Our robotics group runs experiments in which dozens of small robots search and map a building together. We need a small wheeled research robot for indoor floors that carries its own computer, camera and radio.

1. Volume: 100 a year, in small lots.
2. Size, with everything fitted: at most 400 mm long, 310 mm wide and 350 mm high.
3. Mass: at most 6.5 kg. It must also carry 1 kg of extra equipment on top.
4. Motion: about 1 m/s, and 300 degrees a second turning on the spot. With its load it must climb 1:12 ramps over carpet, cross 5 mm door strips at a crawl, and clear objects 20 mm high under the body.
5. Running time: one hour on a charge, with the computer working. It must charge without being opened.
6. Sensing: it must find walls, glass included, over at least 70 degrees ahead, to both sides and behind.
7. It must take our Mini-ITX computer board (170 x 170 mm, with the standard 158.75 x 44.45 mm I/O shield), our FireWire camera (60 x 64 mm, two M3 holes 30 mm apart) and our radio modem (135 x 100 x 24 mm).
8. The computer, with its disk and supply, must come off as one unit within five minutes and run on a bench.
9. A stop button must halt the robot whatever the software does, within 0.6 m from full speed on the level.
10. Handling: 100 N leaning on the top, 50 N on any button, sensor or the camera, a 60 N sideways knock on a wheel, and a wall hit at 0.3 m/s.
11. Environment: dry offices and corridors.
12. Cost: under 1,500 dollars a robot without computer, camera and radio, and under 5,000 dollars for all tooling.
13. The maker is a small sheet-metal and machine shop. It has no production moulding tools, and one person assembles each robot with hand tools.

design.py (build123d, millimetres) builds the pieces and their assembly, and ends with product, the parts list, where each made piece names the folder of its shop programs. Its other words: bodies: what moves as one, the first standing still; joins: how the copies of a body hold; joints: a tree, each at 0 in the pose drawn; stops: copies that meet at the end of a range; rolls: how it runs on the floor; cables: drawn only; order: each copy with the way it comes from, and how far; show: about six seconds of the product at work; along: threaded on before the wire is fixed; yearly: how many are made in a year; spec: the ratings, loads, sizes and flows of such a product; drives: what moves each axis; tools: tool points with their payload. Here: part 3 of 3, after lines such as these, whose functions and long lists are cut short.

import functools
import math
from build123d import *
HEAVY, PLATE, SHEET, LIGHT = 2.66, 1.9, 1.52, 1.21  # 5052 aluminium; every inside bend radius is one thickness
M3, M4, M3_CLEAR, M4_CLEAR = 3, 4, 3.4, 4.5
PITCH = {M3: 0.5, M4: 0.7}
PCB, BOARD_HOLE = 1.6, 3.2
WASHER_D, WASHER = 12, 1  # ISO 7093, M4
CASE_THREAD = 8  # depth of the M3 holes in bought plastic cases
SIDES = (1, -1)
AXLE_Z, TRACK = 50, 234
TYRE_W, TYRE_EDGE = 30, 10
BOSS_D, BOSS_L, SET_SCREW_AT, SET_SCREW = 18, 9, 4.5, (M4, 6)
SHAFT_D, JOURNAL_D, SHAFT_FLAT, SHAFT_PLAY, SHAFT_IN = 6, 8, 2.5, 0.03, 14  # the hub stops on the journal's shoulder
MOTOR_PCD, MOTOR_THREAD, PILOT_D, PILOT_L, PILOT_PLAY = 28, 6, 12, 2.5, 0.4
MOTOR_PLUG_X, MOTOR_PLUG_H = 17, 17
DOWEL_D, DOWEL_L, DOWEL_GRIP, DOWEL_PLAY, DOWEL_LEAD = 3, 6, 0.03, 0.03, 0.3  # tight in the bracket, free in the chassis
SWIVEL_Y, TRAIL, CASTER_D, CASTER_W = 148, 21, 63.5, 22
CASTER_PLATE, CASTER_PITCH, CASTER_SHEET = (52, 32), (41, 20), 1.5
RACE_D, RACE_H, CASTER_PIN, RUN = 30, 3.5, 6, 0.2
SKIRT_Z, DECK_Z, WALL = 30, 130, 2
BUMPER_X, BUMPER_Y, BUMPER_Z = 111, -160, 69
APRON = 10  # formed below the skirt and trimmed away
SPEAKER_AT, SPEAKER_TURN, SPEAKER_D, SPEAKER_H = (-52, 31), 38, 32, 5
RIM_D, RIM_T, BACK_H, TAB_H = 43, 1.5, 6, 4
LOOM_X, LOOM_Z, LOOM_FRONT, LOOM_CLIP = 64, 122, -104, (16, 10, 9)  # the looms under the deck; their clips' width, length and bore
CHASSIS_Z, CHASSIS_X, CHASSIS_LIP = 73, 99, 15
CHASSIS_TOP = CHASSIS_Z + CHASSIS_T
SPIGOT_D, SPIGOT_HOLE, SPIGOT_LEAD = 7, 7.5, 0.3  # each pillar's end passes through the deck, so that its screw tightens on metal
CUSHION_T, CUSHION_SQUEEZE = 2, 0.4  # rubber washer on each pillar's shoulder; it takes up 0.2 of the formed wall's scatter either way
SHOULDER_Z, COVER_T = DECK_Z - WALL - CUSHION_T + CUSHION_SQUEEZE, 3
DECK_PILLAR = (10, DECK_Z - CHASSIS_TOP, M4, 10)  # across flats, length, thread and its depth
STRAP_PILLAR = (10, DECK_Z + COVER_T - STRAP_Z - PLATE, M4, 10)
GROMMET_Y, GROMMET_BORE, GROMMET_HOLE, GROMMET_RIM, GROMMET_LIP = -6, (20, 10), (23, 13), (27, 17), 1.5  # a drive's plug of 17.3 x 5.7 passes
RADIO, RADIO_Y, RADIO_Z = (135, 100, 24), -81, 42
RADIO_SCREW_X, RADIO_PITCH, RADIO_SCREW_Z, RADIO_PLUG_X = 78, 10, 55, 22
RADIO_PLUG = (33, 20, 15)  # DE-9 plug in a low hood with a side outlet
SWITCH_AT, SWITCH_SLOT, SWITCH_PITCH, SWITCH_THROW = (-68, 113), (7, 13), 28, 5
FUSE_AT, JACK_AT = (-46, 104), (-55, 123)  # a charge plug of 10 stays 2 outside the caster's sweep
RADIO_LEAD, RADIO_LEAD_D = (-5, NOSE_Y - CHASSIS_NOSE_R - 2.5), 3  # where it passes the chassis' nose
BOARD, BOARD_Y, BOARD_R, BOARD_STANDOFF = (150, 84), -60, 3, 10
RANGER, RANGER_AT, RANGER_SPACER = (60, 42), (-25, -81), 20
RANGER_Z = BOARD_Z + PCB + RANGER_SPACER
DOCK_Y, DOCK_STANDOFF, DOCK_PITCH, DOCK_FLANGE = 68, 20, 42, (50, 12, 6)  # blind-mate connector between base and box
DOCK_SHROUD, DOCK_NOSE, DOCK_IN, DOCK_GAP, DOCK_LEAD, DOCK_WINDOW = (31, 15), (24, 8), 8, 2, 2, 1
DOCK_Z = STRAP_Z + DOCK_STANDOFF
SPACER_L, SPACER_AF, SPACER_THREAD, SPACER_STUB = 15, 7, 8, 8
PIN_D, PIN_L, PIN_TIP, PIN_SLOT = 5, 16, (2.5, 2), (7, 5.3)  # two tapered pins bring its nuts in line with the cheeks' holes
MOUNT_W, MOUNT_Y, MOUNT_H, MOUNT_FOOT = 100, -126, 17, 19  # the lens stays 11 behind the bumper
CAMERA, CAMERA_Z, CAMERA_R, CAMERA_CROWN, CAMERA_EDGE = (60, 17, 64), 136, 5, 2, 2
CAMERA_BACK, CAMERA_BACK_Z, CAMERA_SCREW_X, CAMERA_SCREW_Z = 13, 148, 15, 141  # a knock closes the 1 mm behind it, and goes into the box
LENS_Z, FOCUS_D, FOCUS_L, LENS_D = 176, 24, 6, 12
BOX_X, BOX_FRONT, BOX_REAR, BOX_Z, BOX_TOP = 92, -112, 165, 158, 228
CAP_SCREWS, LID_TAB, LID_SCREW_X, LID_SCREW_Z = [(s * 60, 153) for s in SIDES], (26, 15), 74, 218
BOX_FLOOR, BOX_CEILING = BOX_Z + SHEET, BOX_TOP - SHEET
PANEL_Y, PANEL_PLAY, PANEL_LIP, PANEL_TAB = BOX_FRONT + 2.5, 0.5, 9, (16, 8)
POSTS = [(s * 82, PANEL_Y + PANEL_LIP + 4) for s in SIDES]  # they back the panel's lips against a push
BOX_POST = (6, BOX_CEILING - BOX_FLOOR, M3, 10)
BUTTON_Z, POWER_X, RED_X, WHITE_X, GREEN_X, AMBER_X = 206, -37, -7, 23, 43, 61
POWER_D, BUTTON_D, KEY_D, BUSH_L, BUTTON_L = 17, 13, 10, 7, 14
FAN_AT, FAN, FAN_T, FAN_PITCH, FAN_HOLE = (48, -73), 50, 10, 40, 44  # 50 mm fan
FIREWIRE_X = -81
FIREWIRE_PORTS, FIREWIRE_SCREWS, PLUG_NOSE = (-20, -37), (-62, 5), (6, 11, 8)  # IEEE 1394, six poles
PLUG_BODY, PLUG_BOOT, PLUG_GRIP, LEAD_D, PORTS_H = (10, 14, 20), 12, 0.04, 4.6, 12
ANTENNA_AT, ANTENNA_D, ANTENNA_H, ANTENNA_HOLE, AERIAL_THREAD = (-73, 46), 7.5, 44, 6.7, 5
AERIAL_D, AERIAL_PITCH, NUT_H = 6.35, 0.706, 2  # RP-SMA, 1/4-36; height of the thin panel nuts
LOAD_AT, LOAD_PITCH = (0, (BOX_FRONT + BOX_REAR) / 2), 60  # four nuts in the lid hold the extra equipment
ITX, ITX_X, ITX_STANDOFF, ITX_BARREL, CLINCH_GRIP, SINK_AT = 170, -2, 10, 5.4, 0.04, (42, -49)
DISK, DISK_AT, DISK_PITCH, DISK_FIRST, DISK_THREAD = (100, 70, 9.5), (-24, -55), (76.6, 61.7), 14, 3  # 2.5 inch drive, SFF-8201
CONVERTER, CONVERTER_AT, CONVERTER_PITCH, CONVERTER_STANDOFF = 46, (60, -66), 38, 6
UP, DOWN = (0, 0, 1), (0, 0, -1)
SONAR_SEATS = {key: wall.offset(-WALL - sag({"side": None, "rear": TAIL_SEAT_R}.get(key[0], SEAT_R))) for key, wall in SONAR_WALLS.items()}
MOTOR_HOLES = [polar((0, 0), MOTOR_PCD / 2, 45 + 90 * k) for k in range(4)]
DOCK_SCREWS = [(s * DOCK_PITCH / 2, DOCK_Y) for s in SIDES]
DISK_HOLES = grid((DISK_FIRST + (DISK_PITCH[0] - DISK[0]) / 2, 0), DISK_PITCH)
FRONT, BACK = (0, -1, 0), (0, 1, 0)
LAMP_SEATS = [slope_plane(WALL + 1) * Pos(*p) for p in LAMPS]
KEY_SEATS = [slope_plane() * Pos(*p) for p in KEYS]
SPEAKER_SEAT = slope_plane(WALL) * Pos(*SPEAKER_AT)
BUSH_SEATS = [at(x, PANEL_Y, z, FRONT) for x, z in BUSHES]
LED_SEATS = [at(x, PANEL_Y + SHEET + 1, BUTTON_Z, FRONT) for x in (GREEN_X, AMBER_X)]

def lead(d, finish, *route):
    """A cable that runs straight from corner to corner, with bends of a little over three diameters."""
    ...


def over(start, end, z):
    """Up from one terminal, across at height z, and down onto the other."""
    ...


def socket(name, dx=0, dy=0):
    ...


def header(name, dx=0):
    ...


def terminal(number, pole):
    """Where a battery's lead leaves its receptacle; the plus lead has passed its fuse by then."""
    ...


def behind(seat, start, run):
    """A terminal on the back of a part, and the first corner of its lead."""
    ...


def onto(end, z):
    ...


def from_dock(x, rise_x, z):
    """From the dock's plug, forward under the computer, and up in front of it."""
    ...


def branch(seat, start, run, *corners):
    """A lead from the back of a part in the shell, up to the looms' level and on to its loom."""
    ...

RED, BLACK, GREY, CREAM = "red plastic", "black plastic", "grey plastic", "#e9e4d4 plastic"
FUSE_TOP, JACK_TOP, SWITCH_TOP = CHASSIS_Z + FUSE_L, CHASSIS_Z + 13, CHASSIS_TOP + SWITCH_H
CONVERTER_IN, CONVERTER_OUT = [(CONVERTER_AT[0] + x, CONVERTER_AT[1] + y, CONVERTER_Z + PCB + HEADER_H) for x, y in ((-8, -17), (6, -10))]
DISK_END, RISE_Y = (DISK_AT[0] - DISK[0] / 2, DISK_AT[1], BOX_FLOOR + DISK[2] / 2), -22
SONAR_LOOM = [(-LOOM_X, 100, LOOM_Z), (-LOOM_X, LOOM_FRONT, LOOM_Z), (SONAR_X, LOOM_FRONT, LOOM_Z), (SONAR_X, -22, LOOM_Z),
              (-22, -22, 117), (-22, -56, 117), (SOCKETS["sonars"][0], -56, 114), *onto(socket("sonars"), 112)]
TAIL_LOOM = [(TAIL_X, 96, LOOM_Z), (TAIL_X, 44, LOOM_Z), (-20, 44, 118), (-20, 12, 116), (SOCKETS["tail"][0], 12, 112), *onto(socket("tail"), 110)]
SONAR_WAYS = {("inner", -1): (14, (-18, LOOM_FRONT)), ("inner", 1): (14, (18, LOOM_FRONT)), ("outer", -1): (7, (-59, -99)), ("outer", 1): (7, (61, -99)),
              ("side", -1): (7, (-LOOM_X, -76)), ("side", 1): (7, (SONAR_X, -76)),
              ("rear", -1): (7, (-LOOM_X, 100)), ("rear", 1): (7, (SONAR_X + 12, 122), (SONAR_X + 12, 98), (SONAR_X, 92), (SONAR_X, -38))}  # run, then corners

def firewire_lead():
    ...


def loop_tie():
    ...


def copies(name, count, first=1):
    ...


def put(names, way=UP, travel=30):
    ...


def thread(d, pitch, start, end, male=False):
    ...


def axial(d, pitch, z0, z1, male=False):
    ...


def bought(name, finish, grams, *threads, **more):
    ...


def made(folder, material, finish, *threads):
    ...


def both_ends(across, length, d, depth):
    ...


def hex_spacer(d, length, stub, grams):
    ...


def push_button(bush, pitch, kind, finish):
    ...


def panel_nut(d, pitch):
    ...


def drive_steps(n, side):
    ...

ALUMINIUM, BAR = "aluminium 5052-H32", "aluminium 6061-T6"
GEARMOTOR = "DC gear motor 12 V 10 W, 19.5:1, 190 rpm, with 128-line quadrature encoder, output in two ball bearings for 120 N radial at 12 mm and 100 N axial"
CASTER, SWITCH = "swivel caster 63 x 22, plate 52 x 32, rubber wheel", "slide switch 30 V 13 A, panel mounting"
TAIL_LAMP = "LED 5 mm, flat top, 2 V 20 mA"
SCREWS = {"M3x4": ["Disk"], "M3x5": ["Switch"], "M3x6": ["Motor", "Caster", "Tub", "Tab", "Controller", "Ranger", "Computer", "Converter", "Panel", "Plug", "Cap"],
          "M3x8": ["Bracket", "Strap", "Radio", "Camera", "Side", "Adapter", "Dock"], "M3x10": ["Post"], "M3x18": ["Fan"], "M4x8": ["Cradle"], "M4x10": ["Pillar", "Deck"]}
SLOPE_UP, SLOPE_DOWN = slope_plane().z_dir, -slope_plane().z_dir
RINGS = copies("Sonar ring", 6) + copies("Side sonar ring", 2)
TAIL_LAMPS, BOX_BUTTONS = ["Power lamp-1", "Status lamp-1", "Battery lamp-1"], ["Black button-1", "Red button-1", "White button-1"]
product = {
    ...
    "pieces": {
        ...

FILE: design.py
        "Side sonar ring": made("side_ring", "ABS", BLACK),
        "Sonar gasket": made("sonar_gasket", "foam", "black foam"),
        "Accessory cover": made("accessory_cover", "ABS", BLACK),
        "Hub": made("hub", BAR, "aluminium", thread(M4, PITCH[M4], (BOSS_D / 2, 0, SET_SCREW_AT), (SHAFT_D / 2, 0, SET_SCREW_AT))),
        "Tyre": made("tyre", "rubber NR", "black rubber"),
        "Hub cap": made("hub_cap", BAR, "#8d9399 paint"),
        "Chassis": made("chassis", ALUMINIUM, "aluminium"),
        "Tub": made("tub", ALUMINIUM, "aluminium"),
        "Motor bracket": made("motor_bracket", ALUMINIUM, "aluminium"),
        "Battery strap": made("battery_strap", ALUMINIUM, "aluminium"),
        "Battery pad": made("battery_pad", "foam", "black foam"),
        "Radio tab": made("radio_tab", ALUMINIUM, "aluminium"),
        "Deck pillar": made("deck_pillar", BAR, "aluminium", *both_ends(*DECK_PILLAR)),
        "Strap pillar": made("strap_pillar", BAR, "aluminium", *both_ends(*STRAP_PILLAR)),
        "Box post": made("box_post", BAR, "aluminium", *both_ends(*BOX_POST)),
        "Controller": made("controller", "FR4", "green"),
        "Cradle": made("cradle", ALUMINIUM, "aluminium"),
        "Camera bracket": made("camera_bracket", ALUMINIUM, "aluminium"),
        "Box tray": made("box_tray", ALUMINIUM, "white paint"),
        "Box lid": made("box_lid", ALUMINIUM, "white paint"),
        "Front panel": made("front_panel", ALUMINIUM, "black paint"),
        "Front bezel": made("front_bezel", "ABS", "white plastic"),
        "Rear cap": made("rear_cap", ALUMINIUM, "white paint"),
        "Gearmotor": bought(GEARMOTOR, "zinc steel", 205, *(thread(M3, PITCH[M3], (x, y, 0), (x, y, -MOTOR_THREAD)) for x, y in MOTOR_HOLES)),
        "Output shaft": bought(GEARMOTOR, "steel", 7),
        "Caster plate": bought(CASTER, "zinc steel", 28),
        "Caster fork": bought(CASTER, "zinc steel", 35),
        "Caster wheel": bought(CASTER, "black rubber", 55),
        "Battery": bought("sealed lead-acid battery 12 V 2.3 Ah, 178 x 35 x 66", BLACK, 850),
        "Battery fuse": bought("in-line holder with mini blade fuse 32 V 7.5 A, on an insulated 4.8 mm push-on receptacle", RED, 7),
        "Battery terminal": bought("insulated push-on receptacle 4.8 mm, 15 A", BLACK, 1),
        "Dock socket": bought("blind-mate socket, ten poles, 30 V 5 A, floating", BLACK, 14),
        "Dock plug": bought("blind-mate plug, ten poles, 30 V 5 A", BLACK, 8, *(thread(M3, PITCH[M3], (x, 0, 0), (x, 0, DOCK_FLANGE[2])) for x, _ in DOCK_SCREWS)),
        "Power switch": bought(SWITCH, "zinc steel", 7, *(thread(M3, PITCH[M3], (0, s * SWITCH_PITCH / 2, 0), (0, s * SWITCH_PITCH / 2, 2.5)) for s in SIDES)),
        "Switch slider": bought(SWITCH, BLACK, 1),
        "Fuse holder": bought("panel fuse holder M12 with fuse 5 x 20, 6.3 A slow", BLACK, 6, axial(12, 1, 0, -10, True)),
        "Fuse nut": panel_nut(12, 1),
        "Charge socket": {"bought": "JACK 5.5x2.1"},
        "Charge nut": panel_nut(8, 1),
        "Radio modem": bought("serial radio modem 900 MHz, 12 V 0.15 A, built-in aerial", "#3a3d42 plastic", 100,
                              *(thread(M3, PITCH[M3], *[(s * (RADIO[0] / 2 - depth), k * RADIO_PITCH / 2, RADIO_SCREW_Z - RADIO_Z) for depth in (0, CASE_THREAD)]) for s in SIDES for k in SIDES)),
        "Ranging module": bought("sonar ranging module 5 V 0.1 A (2.5 A for 1 ms), 49 kHz, 400 V burst, with gain trimmer", "#1f6b3a plastic", 18),
        "Sonar": bought("electrostatic ultrasonic transducer 43 mm, 49 kHz, 400 V", "#6e5e38 paint", 8),
        "Speaker": bought("speaker 32 mm, 8 ohm 0.5 W", BLACK, 6),
        "Power lamp": bought(TAIL_LAMP, RED, 0.3),
        "Status lamp": bought(TAIL_LAMP, "green plastic", 0.3),
        "Battery lamp": bought(TAIL_LAMP, "#e09a20 plastic", 0.3),
        "Reset button": push_button(8, 1, "red", RED),
        "Motors button": push_button(8, 1, "black", BLACK),
        "Tail nut": panel_nut(8, 1),
        "Camera": bought("FireWire colour camera 640 x 480, 12 V 0.9 W, translucent case", "#b4b8b4 plastic", 55,
                         *(thread(M3, PITCH[M3], *[(s * CAMERA_SCREW_X, -depth, CAMERA_SCREW_Z - CAMERA_Z) for depth in (0, CASE_THREAD)]) for s in SIDES),
                         thread(LENS_D, 0.5, *[(0, -CAMERA[1] + s * FOCUS_L, LENS_Z - CAMERA_Z) for s in (-1, 1)])),
        "Lens": bought("board lens M12x0.5, 4.3 mm", BLACK, 4, axial(LENS_D, 0.5, FOCUS_L - 1, -FOCUS_L, True)),
        "Computer": bought("Mini-ITX computer board 170 x 170, 12 W, with memory and heat sinks", "#1f6b3a plastic", 380),
        "Port shield": bought("ATX I/O shield 158.75 x 44.45, sold with the computer board", "stainless steel", 14, material="stainless steel 304", flexible=True),
        "Converter": bought("DC-DC ATX converter 9 to 18 V in, 60 W, two inputs with a fuse and a blocking diode each", "#1f6b3a plastic", 45),
        "Disk": bought("hard disk 2.5 inch, 5 V 0.5 A", "aluminium", 95, *(thread(M3, PITCH[M3], (x, y, 0), (x, y, DISK_THREAD)) for x, y in DISK_HOLES)),
        "Black button": push_button(10, 0.75, "black", BLACK),
        "Red button": push_button(10, 0.75, "red, normally closed", "#c02030 plastic"),
        "White button": push_button(10, 0.75, "white", "white plastic"),
        "Button nut": panel_nut(10, 0.75),
        "Bench socket": bought("keyed circular panel socket, two poles, M10 bush, 30 V 5 A", "nickel", 6, axial(10, 0.75, -SHEET, 4, True)),
        "Socket nut": panel_nut(10, 0.75),
        "Green lamp": {"bought": "LED 3", "finish": "#2f8f7a plastic"},
        "Amber lamp": {"bought": "LED 3", "finish": "#e09a20 plastic"},
        "Fan": bought("fan 50 x 50 x 10, 12 V 1 W", BLACK, 18),
        "Fan guard": bought("wire finger guard 50 mm", "chrome", 6),
        "FireWire adapter": bought("IEEE 1394 adapter, two six-pole ports, 12 V 0.1 A", "#55585c plastic", 20, *(thread(M3, PITCH[M3], (0, y, 0), (0, y, -CASE_THREAD)) for y in FIREWIRE_SCREWS)),
        "FireWire plug": bought("IEEE 1394 six-pole plug, moulded on its lead", CREAM, 8),
        "Wireless card": bought("USB wireless card 2.4 GHz, 5 V 0.3 A, RP-SMA", "#1f6b3a plastic", 20, axial(AERIAL_D, AERIAL_PITCH, 0, SHEET + NUT_H + AERIAL_THREAD, True)),
        "Aerial nut": bought("panel nut 1/4-36", "nickel", 0.4, axial(AERIAL_D, AERIAL_PITCH, 0, NUT_H), material="brass"),

        "Antenna": bought("stub antenna 2.4 GHz, RP-SMA", BLACK, 6, axial(AERIAL_D, AERIAL_PITCH, 0, AERIAL_THREAD + 1)),
        "Ranger spacer": hex_spacer(M3, RANGER_SPACER, 6, 4),
        "Front spacer": hex_spacer(M4, SPACER_L, SPACER_STUB, 5),
        "Rear spacer": hex_spacer(M4, SPACER_L - COVER_T, SPACER_STUB, 4),
        "Deck washer": bought("large washer ISO 7093 M4, 4.3 x 12 x 1", "zinc steel", 0.8, material="steel"),
        "Deck cushion": bought(f"rubber washer {SPIGOT_D} x {WASHER_D} x {CUSHION_T}, EPDM 60 Shore A", "black rubber", 0.2, material="rubber EPDM"),
        "Box pin": bought(f"self-clinching pilot pin {PIN_D} x {PIN_L}, flush head, tapered end", "stainless steel", 2.3, material="stainless steel 304"),
        "Lid anchor": bought("self-clinching cable tie anchor, flush shank 4.2", "white paint", 1, material="steel"),  # coated with the lid, as the studs are
        "Edge clip": bought("edge clip for a 3 mm cable, sheet 1 to 3", BLACK, 1, material="PA6"),
        "Loom clip": bought("self-adhesive cable clip, bore 9", "white plastic", 1, material="PA6"),
        "Chassis grommet": bought("oval rubber grommet 20 x 10, groove 2.7", "black rubber", 2, material="rubber"),
        **{f"{name} screw": {"bought": f"ISO7380 {size}", "finish": "zinc steel"} for size, names in SCREWS.items() for name in names},
        **{f"{name} nut": {"bought": "CLINCH M3"} for name in ("Chassis", "Strap", "Bracket", "Tray", "Panel", "Cap", "Load")},
        "Bracket dowel": {"bought": f"ISO2338 {DOWEL_D}x{DOWEL_L}"},
        "Dock standoff": {"bought": f"STANDOFF M3x{DOCK_STANDOFF}"},
        "Controller standoff": {"bought": f"STANDOFF M3x{BOARD_STANDOFF}"},
        "Computer standoff": bought(f"self-clinching standoff M3 x {ITX_STANDOFF}, barrel {ITX_BARREL}", "zinc steel", 1, axial(M3, PITCH[M3], ITX_STANDOFF, 0), material="steel"),
        "Converter standoff": {"bought": f"STANDOFF M3x{CONVERTER_STANDOFF}"},
        "Strap stud": {"bought": "STUD M4x10"},
        "Lid stud": {"bought": "STUD M3x10", "finish": "white paint"},  # pressed in before the lid is coated, though the order has it after
        "Set screw": {"bought": "ISO4026 M4x6"},
        "Fan nut": {"bought": "ISO10511 M3"},
    },
    "bodies": {
        "frame": ["Chassis-1"],
        **{name: [f"{piece}-{n}" for piece in ("Output shaft", "Hub", "Tyre", "Hub cap", "Set screw")] for n, name in ((1, "left wheel"), (2, "right wheel"))},
        "caster fork": ["Caster fork-1"], "caster wheel": ["Caster wheel-1"], "slider": ["Switch slider-1"],
    },
    "joins": [
        *[[copy, sheet, "press"] for sheet, pressed in {
            "Chassis-1": copies("Chassis nut", 12) + copies("Strap nut", 4) + copies("Controller standoff", 6),
            **{f"Motor bracket-{n}": copies("Bracket nut", 4, 4 * n - 3) + copies("Bracket dowel", 2, 2 * n - 1) for n in (1, 2)},
            "Battery strap-1": copies("Strap stud", 2) + copies("Dock standoff", 2),
            "Box tray-1": copies("Tray nut", 4) + copies("Cap nut", 2) + copies("Computer standoff", 4) + copies("Converter standoff", 4),
            "Front panel-1": copies("Panel nut", 2), "Box lid-1": copies("Lid stud", 2) + copies("Lid anchor", 5) + copies("Load nut", 4) + copies("Cap nut", 2, 3), "Cradle-1": copies("Box pin", 2)}.items() for copy in pressed],
        *[[f"Battery {part}-{n}", f"Battery-{n}", "press"] for part in ("fuse", "terminal") for n in (1, 2)],  # their springs hold them, and they pull off by hand
        *[[f"Tyre-{n}", f"Hub-{n}", "overmould"] for n in (1, 2)],
        *[[f"Hub cap-{n}", f"Hub-{n}", "press"] for n in (1, 2)],
        *[[copy, "Shell-1", "glue"] for copy in RINGS + TAIL_LAMPS + ["Speaker-1"]],  # polyurethane hot melt: it grips in half a minute, fills 1 mm and doesn't craze the shell
        *[[gasket, sonar, "glue"] for gasket, sonar in zip(copies("Sonar gasket", 8), copies("Sonar", 8))],  # self-adhesive foam
        ["Port shield-1", "Rear cap-1", "snap"],
        *[[copy, "Shell-1", "glue"] for copy in copies("Loom clip", 4)],
        *[[pad, sheet, "glue"] for pad, sheet in zip(copies("Battery pad", 4), ["Tub-1"] * 2 + ["Battery strap-1"] * 2)],
        ["Edge clip-1", "Chassis-1", "clamp"],  # its sprung jaws are drawn as they sit
        ["Green lamp-1", "Front panel-1", "glue"], ["Amber lamp-1", "Front panel-1", "glue"], ["Front bezel-1", "Front panel-1", "glue"],
        ["FireWire plug-1", "FireWire adapter-1", "press"], ["FireWire plug-2", "Camera-1", "press"],  # the sockets' springs hold them, and they pull out by hand
    ],
    "joints": [
        {"name": "left wheel", "type": "hinge", "on": "frame", "moves": "left wheel", "at": [TRACK / 2, 0, AXLE_Z], "axis": [1, 0, 0]},
        {"name": "right wheel", "type": "hinge", "on": "frame", "moves": "right wheel", "at": [-TRACK / 2, 0, AXLE_Z], "axis": [1, 0, 0]},
        {"name": "caster swivel", "type": "hinge", "on": "frame", "moves": "caster fork", "at": [0, SWIVEL_Y, CHASSIS_Z - CASTER_SHEET - RACE_H], "axis": [0, 0, 1]},
        {"name": "caster wheel", "type": "hinge", "on": "caster fork", "moves": "caster wheel", "at": [0, SWIVEL_Y + TRAIL, CASTER_D / 2], "axis": [1, 0, 0]},
        {"name": "power switch", "type": "slide", "on": "frame", "moves": "slider", "at": [*SWITCH_AT, CHASSIS_TOP], "axis": [0, 1, 0], "range": [0, SWITCH_THROW]},
    ],
    "stops": [{"joint": "power switch", "at": end, "between": ["Switch slider-1", "Power switch-1"]} for end in (0, SWITCH_THROW)],
    # 1 m/s on a 100 mm tyre is 190 rpm; 0.023 N m/A x 19.5 x 0.8 gives 0.3 N m at 0.85 A and 1 N m at 2.8 A.
    # Rated, the two push 12 N: with payload, carpet and a 1:12 ramp take 8 N, and the rest gives 0.6 m/s2.
    "drives": [{"joint": name, "by": [f"Gearmotor-{n}", f"Output shaft-{n}"], "rated": 0.3, "peak": 1.0, "speed": 1140} for n, name in ((1, "left wheel"), (2, "right wheel"))],
    "rolls": {"along": [0, -1, 0], "wheels": [["left wheel", "Tyre-1"], ["right wheel", "Tyre-2"], ["caster wheel", "Caster wheel-1"]]},
    "tools": [{"on": "Box lid-1", "at": [*LOAD_AT, BOX_TOP], "payload_kg": 1}],
    # Rails
    #   12 V, two lead-acid blocks (4.6 Ah). Each has a 7.5 A fuse on its plus tab and a keyed plug; they meet only on the controller, where a clamp diode blows
    #     the fuse of a reversed one. Then the 6.3 A slow fuse and the 13 A slide switch: 3.9 A at rated torque, 8 A at peak torque.
    #     The charge socket (14.2 V, 0.8 A charger) reaches the blocks through a resettable fuse and a blocking diode; no other inlet takes its plug.
    #   12 V for the drives, through a self-holding 8 A relay. The box's red button is the stop: it breaks the coil's circuit, whatever the processor does,
    #     and a second relay drops with it, which takes each motor off its bridge and puts it on 12 ohm. With the motor's 3.6 ohm and 9 V s/m the two brake with
    #     12.9 N at 1 m/s: 2.2 m/s2 (1.9 with payload), just under the 15 N that dip the nose, and a stop in 0.30 to 0.45 m. A dead short would give 56 N and
    #     throw the robot on its skirt, so a third relay shorts the motors only 0.8 to 2 s later. There is no holding brake: left on the 1:12 ramp it creeps at 0.1 m/s at most.
    #     The white button or the tail's Motors button pulls the relays in again. They also drop when the box is lifted off; the computer and its disk run on through a stop.
    #   5 V 1 A, step-down module on the controller: processor, serial driver, encoders, lamps and speaker (0.5 A).
    #   5 V 3 A, a second step-down converter, for the ranging module alone: 2.5 A for 1 ms.
    #   400 V bursts of 1 ms, ranging module: one relay on the controller passes them to the sonar that fires; the covers stay on ground.
    #     Their two plugs are 600 V Micro-Fit, which nothing else on the board uses.
    #   3.3, 5 and 12 V, 60 W, converter in the box: computer, disk, fan, wireless card and camera. One input comes from the controller's 4 A fuse through the dock,
    #     the other from the bench socket; the inputs' diodes keep the bench supply from the drives and the batteries from the bench socket.
    # Drives and sensors
    #   Each gearmotor: one DRV8874 bridge, limited to 2.9 A (1.7 W, 60 K), with PWM from a compare unit; the stall monitor reads its current. Its encoder gives 32 counts a mm, so the
    #     processor has 250 cycles an edge at full speed. Motor and encoder share a six-pole plug.
    #   Sonars: a twin lead each, in one loom with one plug. Tail lamps, buttons and speaker: a second loom and plug. Each loom is clipped under the deck
    #     and ends in a flat loop of 270 between the wheel guards, twice the shell's way in, so that the shell can stand on its side while it is plugged.
    #   The dock mates as the box is lowered: supply, RS-232 to the computer's second port, the stop and start buttons, and the amber lamp, which repeats the battery lamp.
    #   Radio modem: the other RS-232 port. Camera: the FireWire lead. Fan, black button and green lamp: the computer's headers.
    # Only the two batteries' and the two drives' sockets are alike. The plugs on the boards and the spare length of the lid's leads aren't drawn
    "cables": [
        *[lead(2.2, RED if pole > 0 else BLACK, *over(terminal(n, pole), socket(("battery", n), 2 * pole), z)) for n, pole, z in ((0, 1, 114), (0, -1, 114), (1, -1, 117))],
        lead(2.2, RED, *onto(terminal(1, 1), 114)[::-1], (-52, 62, 114), *onto(socket(("battery", 1), 2), 117)),
        lead(2.2, RED, *over(socket("switch", -4), (FUSE_AT[0], FUSE_AT[1] - 3, FUSE_TOP), 106)),
        lead(2.2, RED, *over((FUSE_AT[0] - 2, FUSE_AT[1] + 2, FUSE_TOP), (SWITCH_AT[0], SWITCH_AT[1] + 4, SWITCH_TOP), 105)),
        lead(2.2, RED, *onto((SWITCH_AT[0], SWITCH_AT[1] - 5, SWITCH_TOP), 109)[::-1], (-52, 92, 109), *onto(socket("switch", 4), 109)),
        lead(2.6, BLACK, *onto((*JACK_AT, JACK_TOP), 101)[::-1], (-33, 116, 106), (-46, 80, 112), (-46, -42, 112), *onto(socket("charge"), 112)),
        *[lead(d, finish, *over((s * MOTOR_PLUG_X + dx, GROMMET_Y, AXLE_Z + MOTOR_PLUG_H), socket(("drive", s), pin), 106))
          for s in SIDES for d, finish, dx, pin in ((2.6, RED, -3, -5), (2.6, GREY, 3, 2.5))],
        lead(5, GREY, *SONAR_LOOM),
        *[lead(2, GREY, *branch(seat, BACK_H + TAB_H, *SONAR_WAYS[key])) for key, seat in SONAR_SEATS.items()],
        lead(4, GREY, *TAIL_LOOM),
        *[lead(1.6, GREY, *behind(seat, 4, run), *way, TAIL_LOOM[0]) for seat, run, way in zip(LAMP_SEATS, (8, 9, 14), ([(64, 108, 122)], [(49, 120, 125), (48, 105, 122)], [(34, 128, 121), (36, 108, 121)]))],
        *[lead(1.6, GREY, *behind(seat, BUTTON_L + TAB_H, 8), (x, 96, 108), TAIL_LOOM[0]) for seat, x in zip(KEY_SEATS, (67, 58))],
        lead(1.6, GREY, *behind(SPEAKER_SEAT, SPEAKER_H, 9), (40, 98, LOOM_Z), TAIL_LOOM[0]),
        lead(1.2, GREY, *over(socket("ranger"), (RANGER_AT[0] + 25, RANGER_AT[1] - 1, RANGER_Z + PCB + 7), 121)),
        lead(2, GREY, *over(socket("burst"), (RANGER_AT[0] + 25, RANGER_AT[1] - 15, RANGER_Z + PCB + 7), 122)),
        lead(RADIO_LEAD_D, GREY, *over(socket("radio"), (*RADIO_LEAD, RADIO_Z + RADIO[2] / 2), 106), (RADIO_PLUG_X - RADIO_PLUG[0] / 2, RADIO_LEAD[1], RADIO_Z + RADIO[2] / 2)),
        lead(4.5, BLACK, (-8, DOCK_Y - DOCK_SHROUD[1] / 2, DOCK_Z - 7), (-8, 50, 111), (-26, 20, 107), *onto(socket("box", 4), 107)),
        lead(3.2, BLACK, *from_dock(12, 50, 190), *onto((CONVERTER_IN[0] + 2, *CONVERTER_IN[1:]), 190)),
        lead(3, GREY, *from_dock(5, 43, 198), *onto(header("serial"), 198)),
        *[lead(1.6, GREY, *from_dock(x, rise_x, BUTTON_Z), *behind(seat, start, run)[::-1])
          for x, rise_x, seat, start, run in ((-10, 30, BUSH_SEATS[1], BUTTON_L + TAB_H, 8), (-5, 33, BUSH_SEATS[2], BUTTON_L + TAB_H, 8), (0, 37, LED_SEATS[1], 4, 16))],
        lead(5, BLACK, *over(CONVERTER_OUT, header("supply"), 200)),
        lead(2.2, BLACK, *behind(BUSH_SEATS[3], SHEET + 7, 9), (-50, -88, 185), *onto((CONVERTER_IN[0] - 3, *CONVERTER_IN[1:]), 185)),
        lead(1.2, GREY, *over(header("disk"), (DISK_END[0] - 7, *DISK_END[1:]), 205), DISK_END),
        lead(1.6, RED, (FAN_AT[0] - FAN / 2, FAN_AT[1] + 12, BOX_CEILING - FAN_T / 2), (FAN_AT[0] - FAN / 2 - 10, FAN_AT[1] + 12, BOX_CEILING - FAN_T / 2), *onto(header("fan"), 215)),
        lead(1.6, GREY, *behind(BUSH_SEATS[0], BUTTON_L + TAB_H, 8), *onto(header("panel", -20), 190)),
        lead(1.6, GREY, *behind(LED_SEATS[0], 4, 16), *onto(header("panel", 20), 192)),
        lead(3, GREY, (FIREWIRE_X + 11, 0, BOX_CEILING - PORTS_H / 2), (header("firewire")[0], 0, BOX_CEILING - PORTS_H / 2), *onto(header("firewire"), BOX_CEILING - PORTS_H / 2)),
        lead(3, GREY, (ANTENNA_AT[0] + 13, ANTENNA_AT[1] + 36, BOX_CEILING - PORTS_H / 2), (header("usb")[0], ANTENNA_AT[1] + 36, BOX_CEILING - PORTS_H / 2), *onto(header("usb"), BOX_CEILING - PORTS_H / 2)),
        firewire_lead(),
        loop_tie(),
    ],
    # The M3 screws into metal and the set screws have a nylon locking patch. The M4 joints have none: they tighten metal to metal, each less than the one under it,
    # so that none turns the next: pillars 1.6 N m, spacers and deck screws 1.2, cradle screws 0.9. The shell feels only its six rubber washers: 100 N each and 2 MPa at most.
    "order": [
        put("Chassis-1"), put(copies("Chassis nut", 12)), put(copies("Strap nut", 4) + copies("Controller standoff", 6), DOWN), put(copies("Chassis grommet", 2)),
        put("Fuse holder-1", DOWN), put("Fuse nut-1"), put("Charge socket-1", DOWN), put("Charge nut-1"),
        put(["Power switch-1", "Switch slider-1"]), put(copies("Switch screw", 2), DOWN),
        put(copies("Deck pillar", 4)), put(copies("Pillar screw", 4), DOWN),
        *drive_steps(1, 1), *drive_steps(2, -1),
        put(["Caster plate-1", "Caster fork-1", "Caster wheel-1"], DOWN, 60), put(copies("Caster screw", 4), DOWN, 80),
        {"group": "tub", "steps": [put("Tub-1"), put(copies("Battery pad", 2), UP, 60)]}, put("@tub", DOWN, 80), put(copies("Tub screw", 4), DOWN, 80),
        {"group": "radio", "steps": [put("Radio modem-1"), put(copies("Radio tab", 2)), put(copies("Radio screw", 2), (1, 0, 0)), put(copies("Radio screw", 2, 3), (-1, 0, 0))]},
        put("@radio", DOWN, 80), put(copies("Tab screw", 4), DOWN, 80), put("Edge clip-1", FRONT),
        put("Controller-1", UP, 60), put(copies("Controller screw", 4) + copies("Ranger spacer", 2), UP, 60), put("Ranging module-1"), put(copies("Ranger screw", 2)),
        put("Battery-1", UP, 100), put("Battery-2", UP, 100),
        {"group": "strap", "steps": [put("Battery strap-1"), put(copies("Strap stud", 2) + copies("Dock standoff", 2), DOWN), put(copies("Battery pad", 2, 3), DOWN),
                                     put(copies("Strap pillar", 2)), put("Dock socket-1"), put(copies("Dock screw", 2), UP, 50)]},
        put("@strap", UP, 60), put(copies("Strap screw", 4), UP, 60), put(copies("Battery terminal", 2) + copies("Battery fuse", 2)),
        put(copies("Deck cushion", 6)),
        *[{"group": f"sonar {n}", "steps": [put(ring), put(f"Sonar-{n}", seat.z_dir, 20), put(f"Sonar gasket-{n}", seat.z_dir, 20)]} for n, (ring, seat) in enumerate(zip(RINGS, SONAR_SEATS.values()), 1)],
        {"group": "shell", "steps": [
            put("Shell-1"),
            {"put": TAIL_LAMPS + ["Speaker-1"], "path": [list(SLOPE_DOWN * 12), [0, -30, -130]]},
            *[put(f"@sonar {n}", -seat.z_dir, 20) for n, seat in enumerate(SONAR_SEATS.values(), 1)],  # the cover centres each in its opening; it is held until the hot melt grips
            put(copies("Loom clip", 4), DOWN, 120),
            put(["Reset button-1", "Motors button-1"], SLOPE_UP), put(copies("Tail nut", 2), SLOPE_DOWN, 20)]},
        put("@shell", UP, 130),
        put("Accessory cover-1", UP, 40),
        put(copies("Deck washer", 4)), put(copies("Front spacer", 2) + copies("Rear spacer", 2)),
        {"group": "cradle", "steps": [put("Cradle-1"), put(copies("Box pin", 2), DOWN)]}, put("@cradle"), put(copies("Cradle screw", 4), UP, 50),
        {"group": "camera", "steps": [put("Camera bracket-1"), put("Camera-1", FRONT), put("Lens-1", FRONT), put(copies("Camera screw", 2), BACK)]},
        put("@camera"), put(copies("Deck screw", 2), UP, 80),
        {"group": "panel", "steps": [put("Front panel-1"), put(copies("Panel nut", 2), UP, 10), put(BOX_BUTTONS, FRONT), put(copies("Button nut", 3), BACK),
                                     put(["Bench socket-1", "Green lamp-1", "Amber lamp-1"], BACK), put("Socket nut-1", FRONT), put("Front bezel-1", FRONT)]},
        {"group": "lid", "steps": [put("Box lid-1"), put(copies("Lid stud", 2)), put(copies("Lid anchor", 5) + copies("Load nut", 4), DOWN, 40), put(copies("Cap nut", 2, 3), FRONT, 10),
                                   put(copies("Box post", 2), DOWN), put("Fan-1", DOWN, 40), put("Fan guard-1"),
                                   put(copies("Fan screw", 4)), put(copies("Fan nut", 4), DOWN), put("FireWire adapter-1", DOWN, 40), put(copies("Adapter screw", 2)),
                                   put("Wireless card-1", DOWN, 40), put("Aerial nut-1"), put("Antenna-1")]},
        {"group": "cap", "steps": [put("Rear cap-1"), put("Port shield-1", FRONT)]},
        {"group": "box", "steps": [put("Box tray-1"), put(copies("Tray nut", 2), (-1, 0, 0)), put(copies("Tray nut", 2, 3), (1, 0, 0)),
                                   put(copies("Computer standoff", 4) + copies("Converter standoff", 4), DOWN), put(copies("Cap nut", 2)), put("Dock plug-1"), put(copies("Plug screw", 2), DOWN),
                                   put("Disk-1", UP, 40), put(copies("Disk screw", 4), DOWN), put(["Computer-1", "Converter-1"], UP, 40),
                                   put(copies("Computer screw", 4) + copies("Converter screw", 4), UP, 40), put("@panel", FRONT), put(copies("Panel screw", 2), DOWN),
                                   put("@lid", UP, 80), put("@cap", BACK), put(copies("Post screw", 2) + copies("Cap screw", 2), DOWN), put(copies("Cap screw", 2, 3), BACK)]},
        put("@box", UP, 80), put(copies("Side screw", 2), (1, 0, 0)), put(copies("Side screw", 2, 3), (-1, 0, 0)),
        put("FireWire plug-1"), put("FireWire plug-2", (1, 0, 0)),
    ],
    "show": [
        {"move": {"power switch": SWITCH_THROW}, "seconds": 0.4}, {"light": True, "seconds": 0.4},
        {"move": {"roll": 500}, "seconds": 2},
        {"move": {"roll": 400, "caster swivel": 180}, "seconds": 1},
        {"move": {"roll": 0}, "seconds": 2},
    ],
    # Loads: a hand leaning on either end of the box, a hard push on a button, on the camera and on a sonar, a bump into a wall at 0.3 m/s, and a knock on a tyre's side.
    "spec": {"size": [280, 361, None], "grams": 5300, "volts": 12, "watts": 35, "run_hours": 1,
             "loads": [*[{"on": "Box lid-1", "newtons": 100, "way": list(DOWN), "at": [POSTS[0][0], y, BOX_TOP]} for y in (POSTS[0][1], CAP_SCREWS[0][1])],
                       {"on": "Red button-1", "newtons": 50, "way": list(BACK), "at": [RED_X, PANEL_Y, BUTTON_Z]},
                       {"on": "Camera-1", "newtons": 50, "way": list(BACK), "at": [0, MOUNT_Y - CAMERA[1], LENS_Z]},
                       *[{"on": f"Sonar-{n}", "newtons": 50, "way": list(-SONAR_SEATS[name, 1].z_dir), "at": list(SONAR_SEATS[name, 1].origin)} for n, name in ((1, "inner"), (7, "side"))],
                       {"on": "Shell-1", "newtons": 200, "way": list(BACK), "at": [0, BUMPER_Y, SKIRT_Z + APRON]},
                       {"on": "Tyre-1", "newtons": 60, "way": [-1, 0, 0], "at": [(TRACK + TYRE_W) / 2, 0, TYRE_EDGE]}]},
}
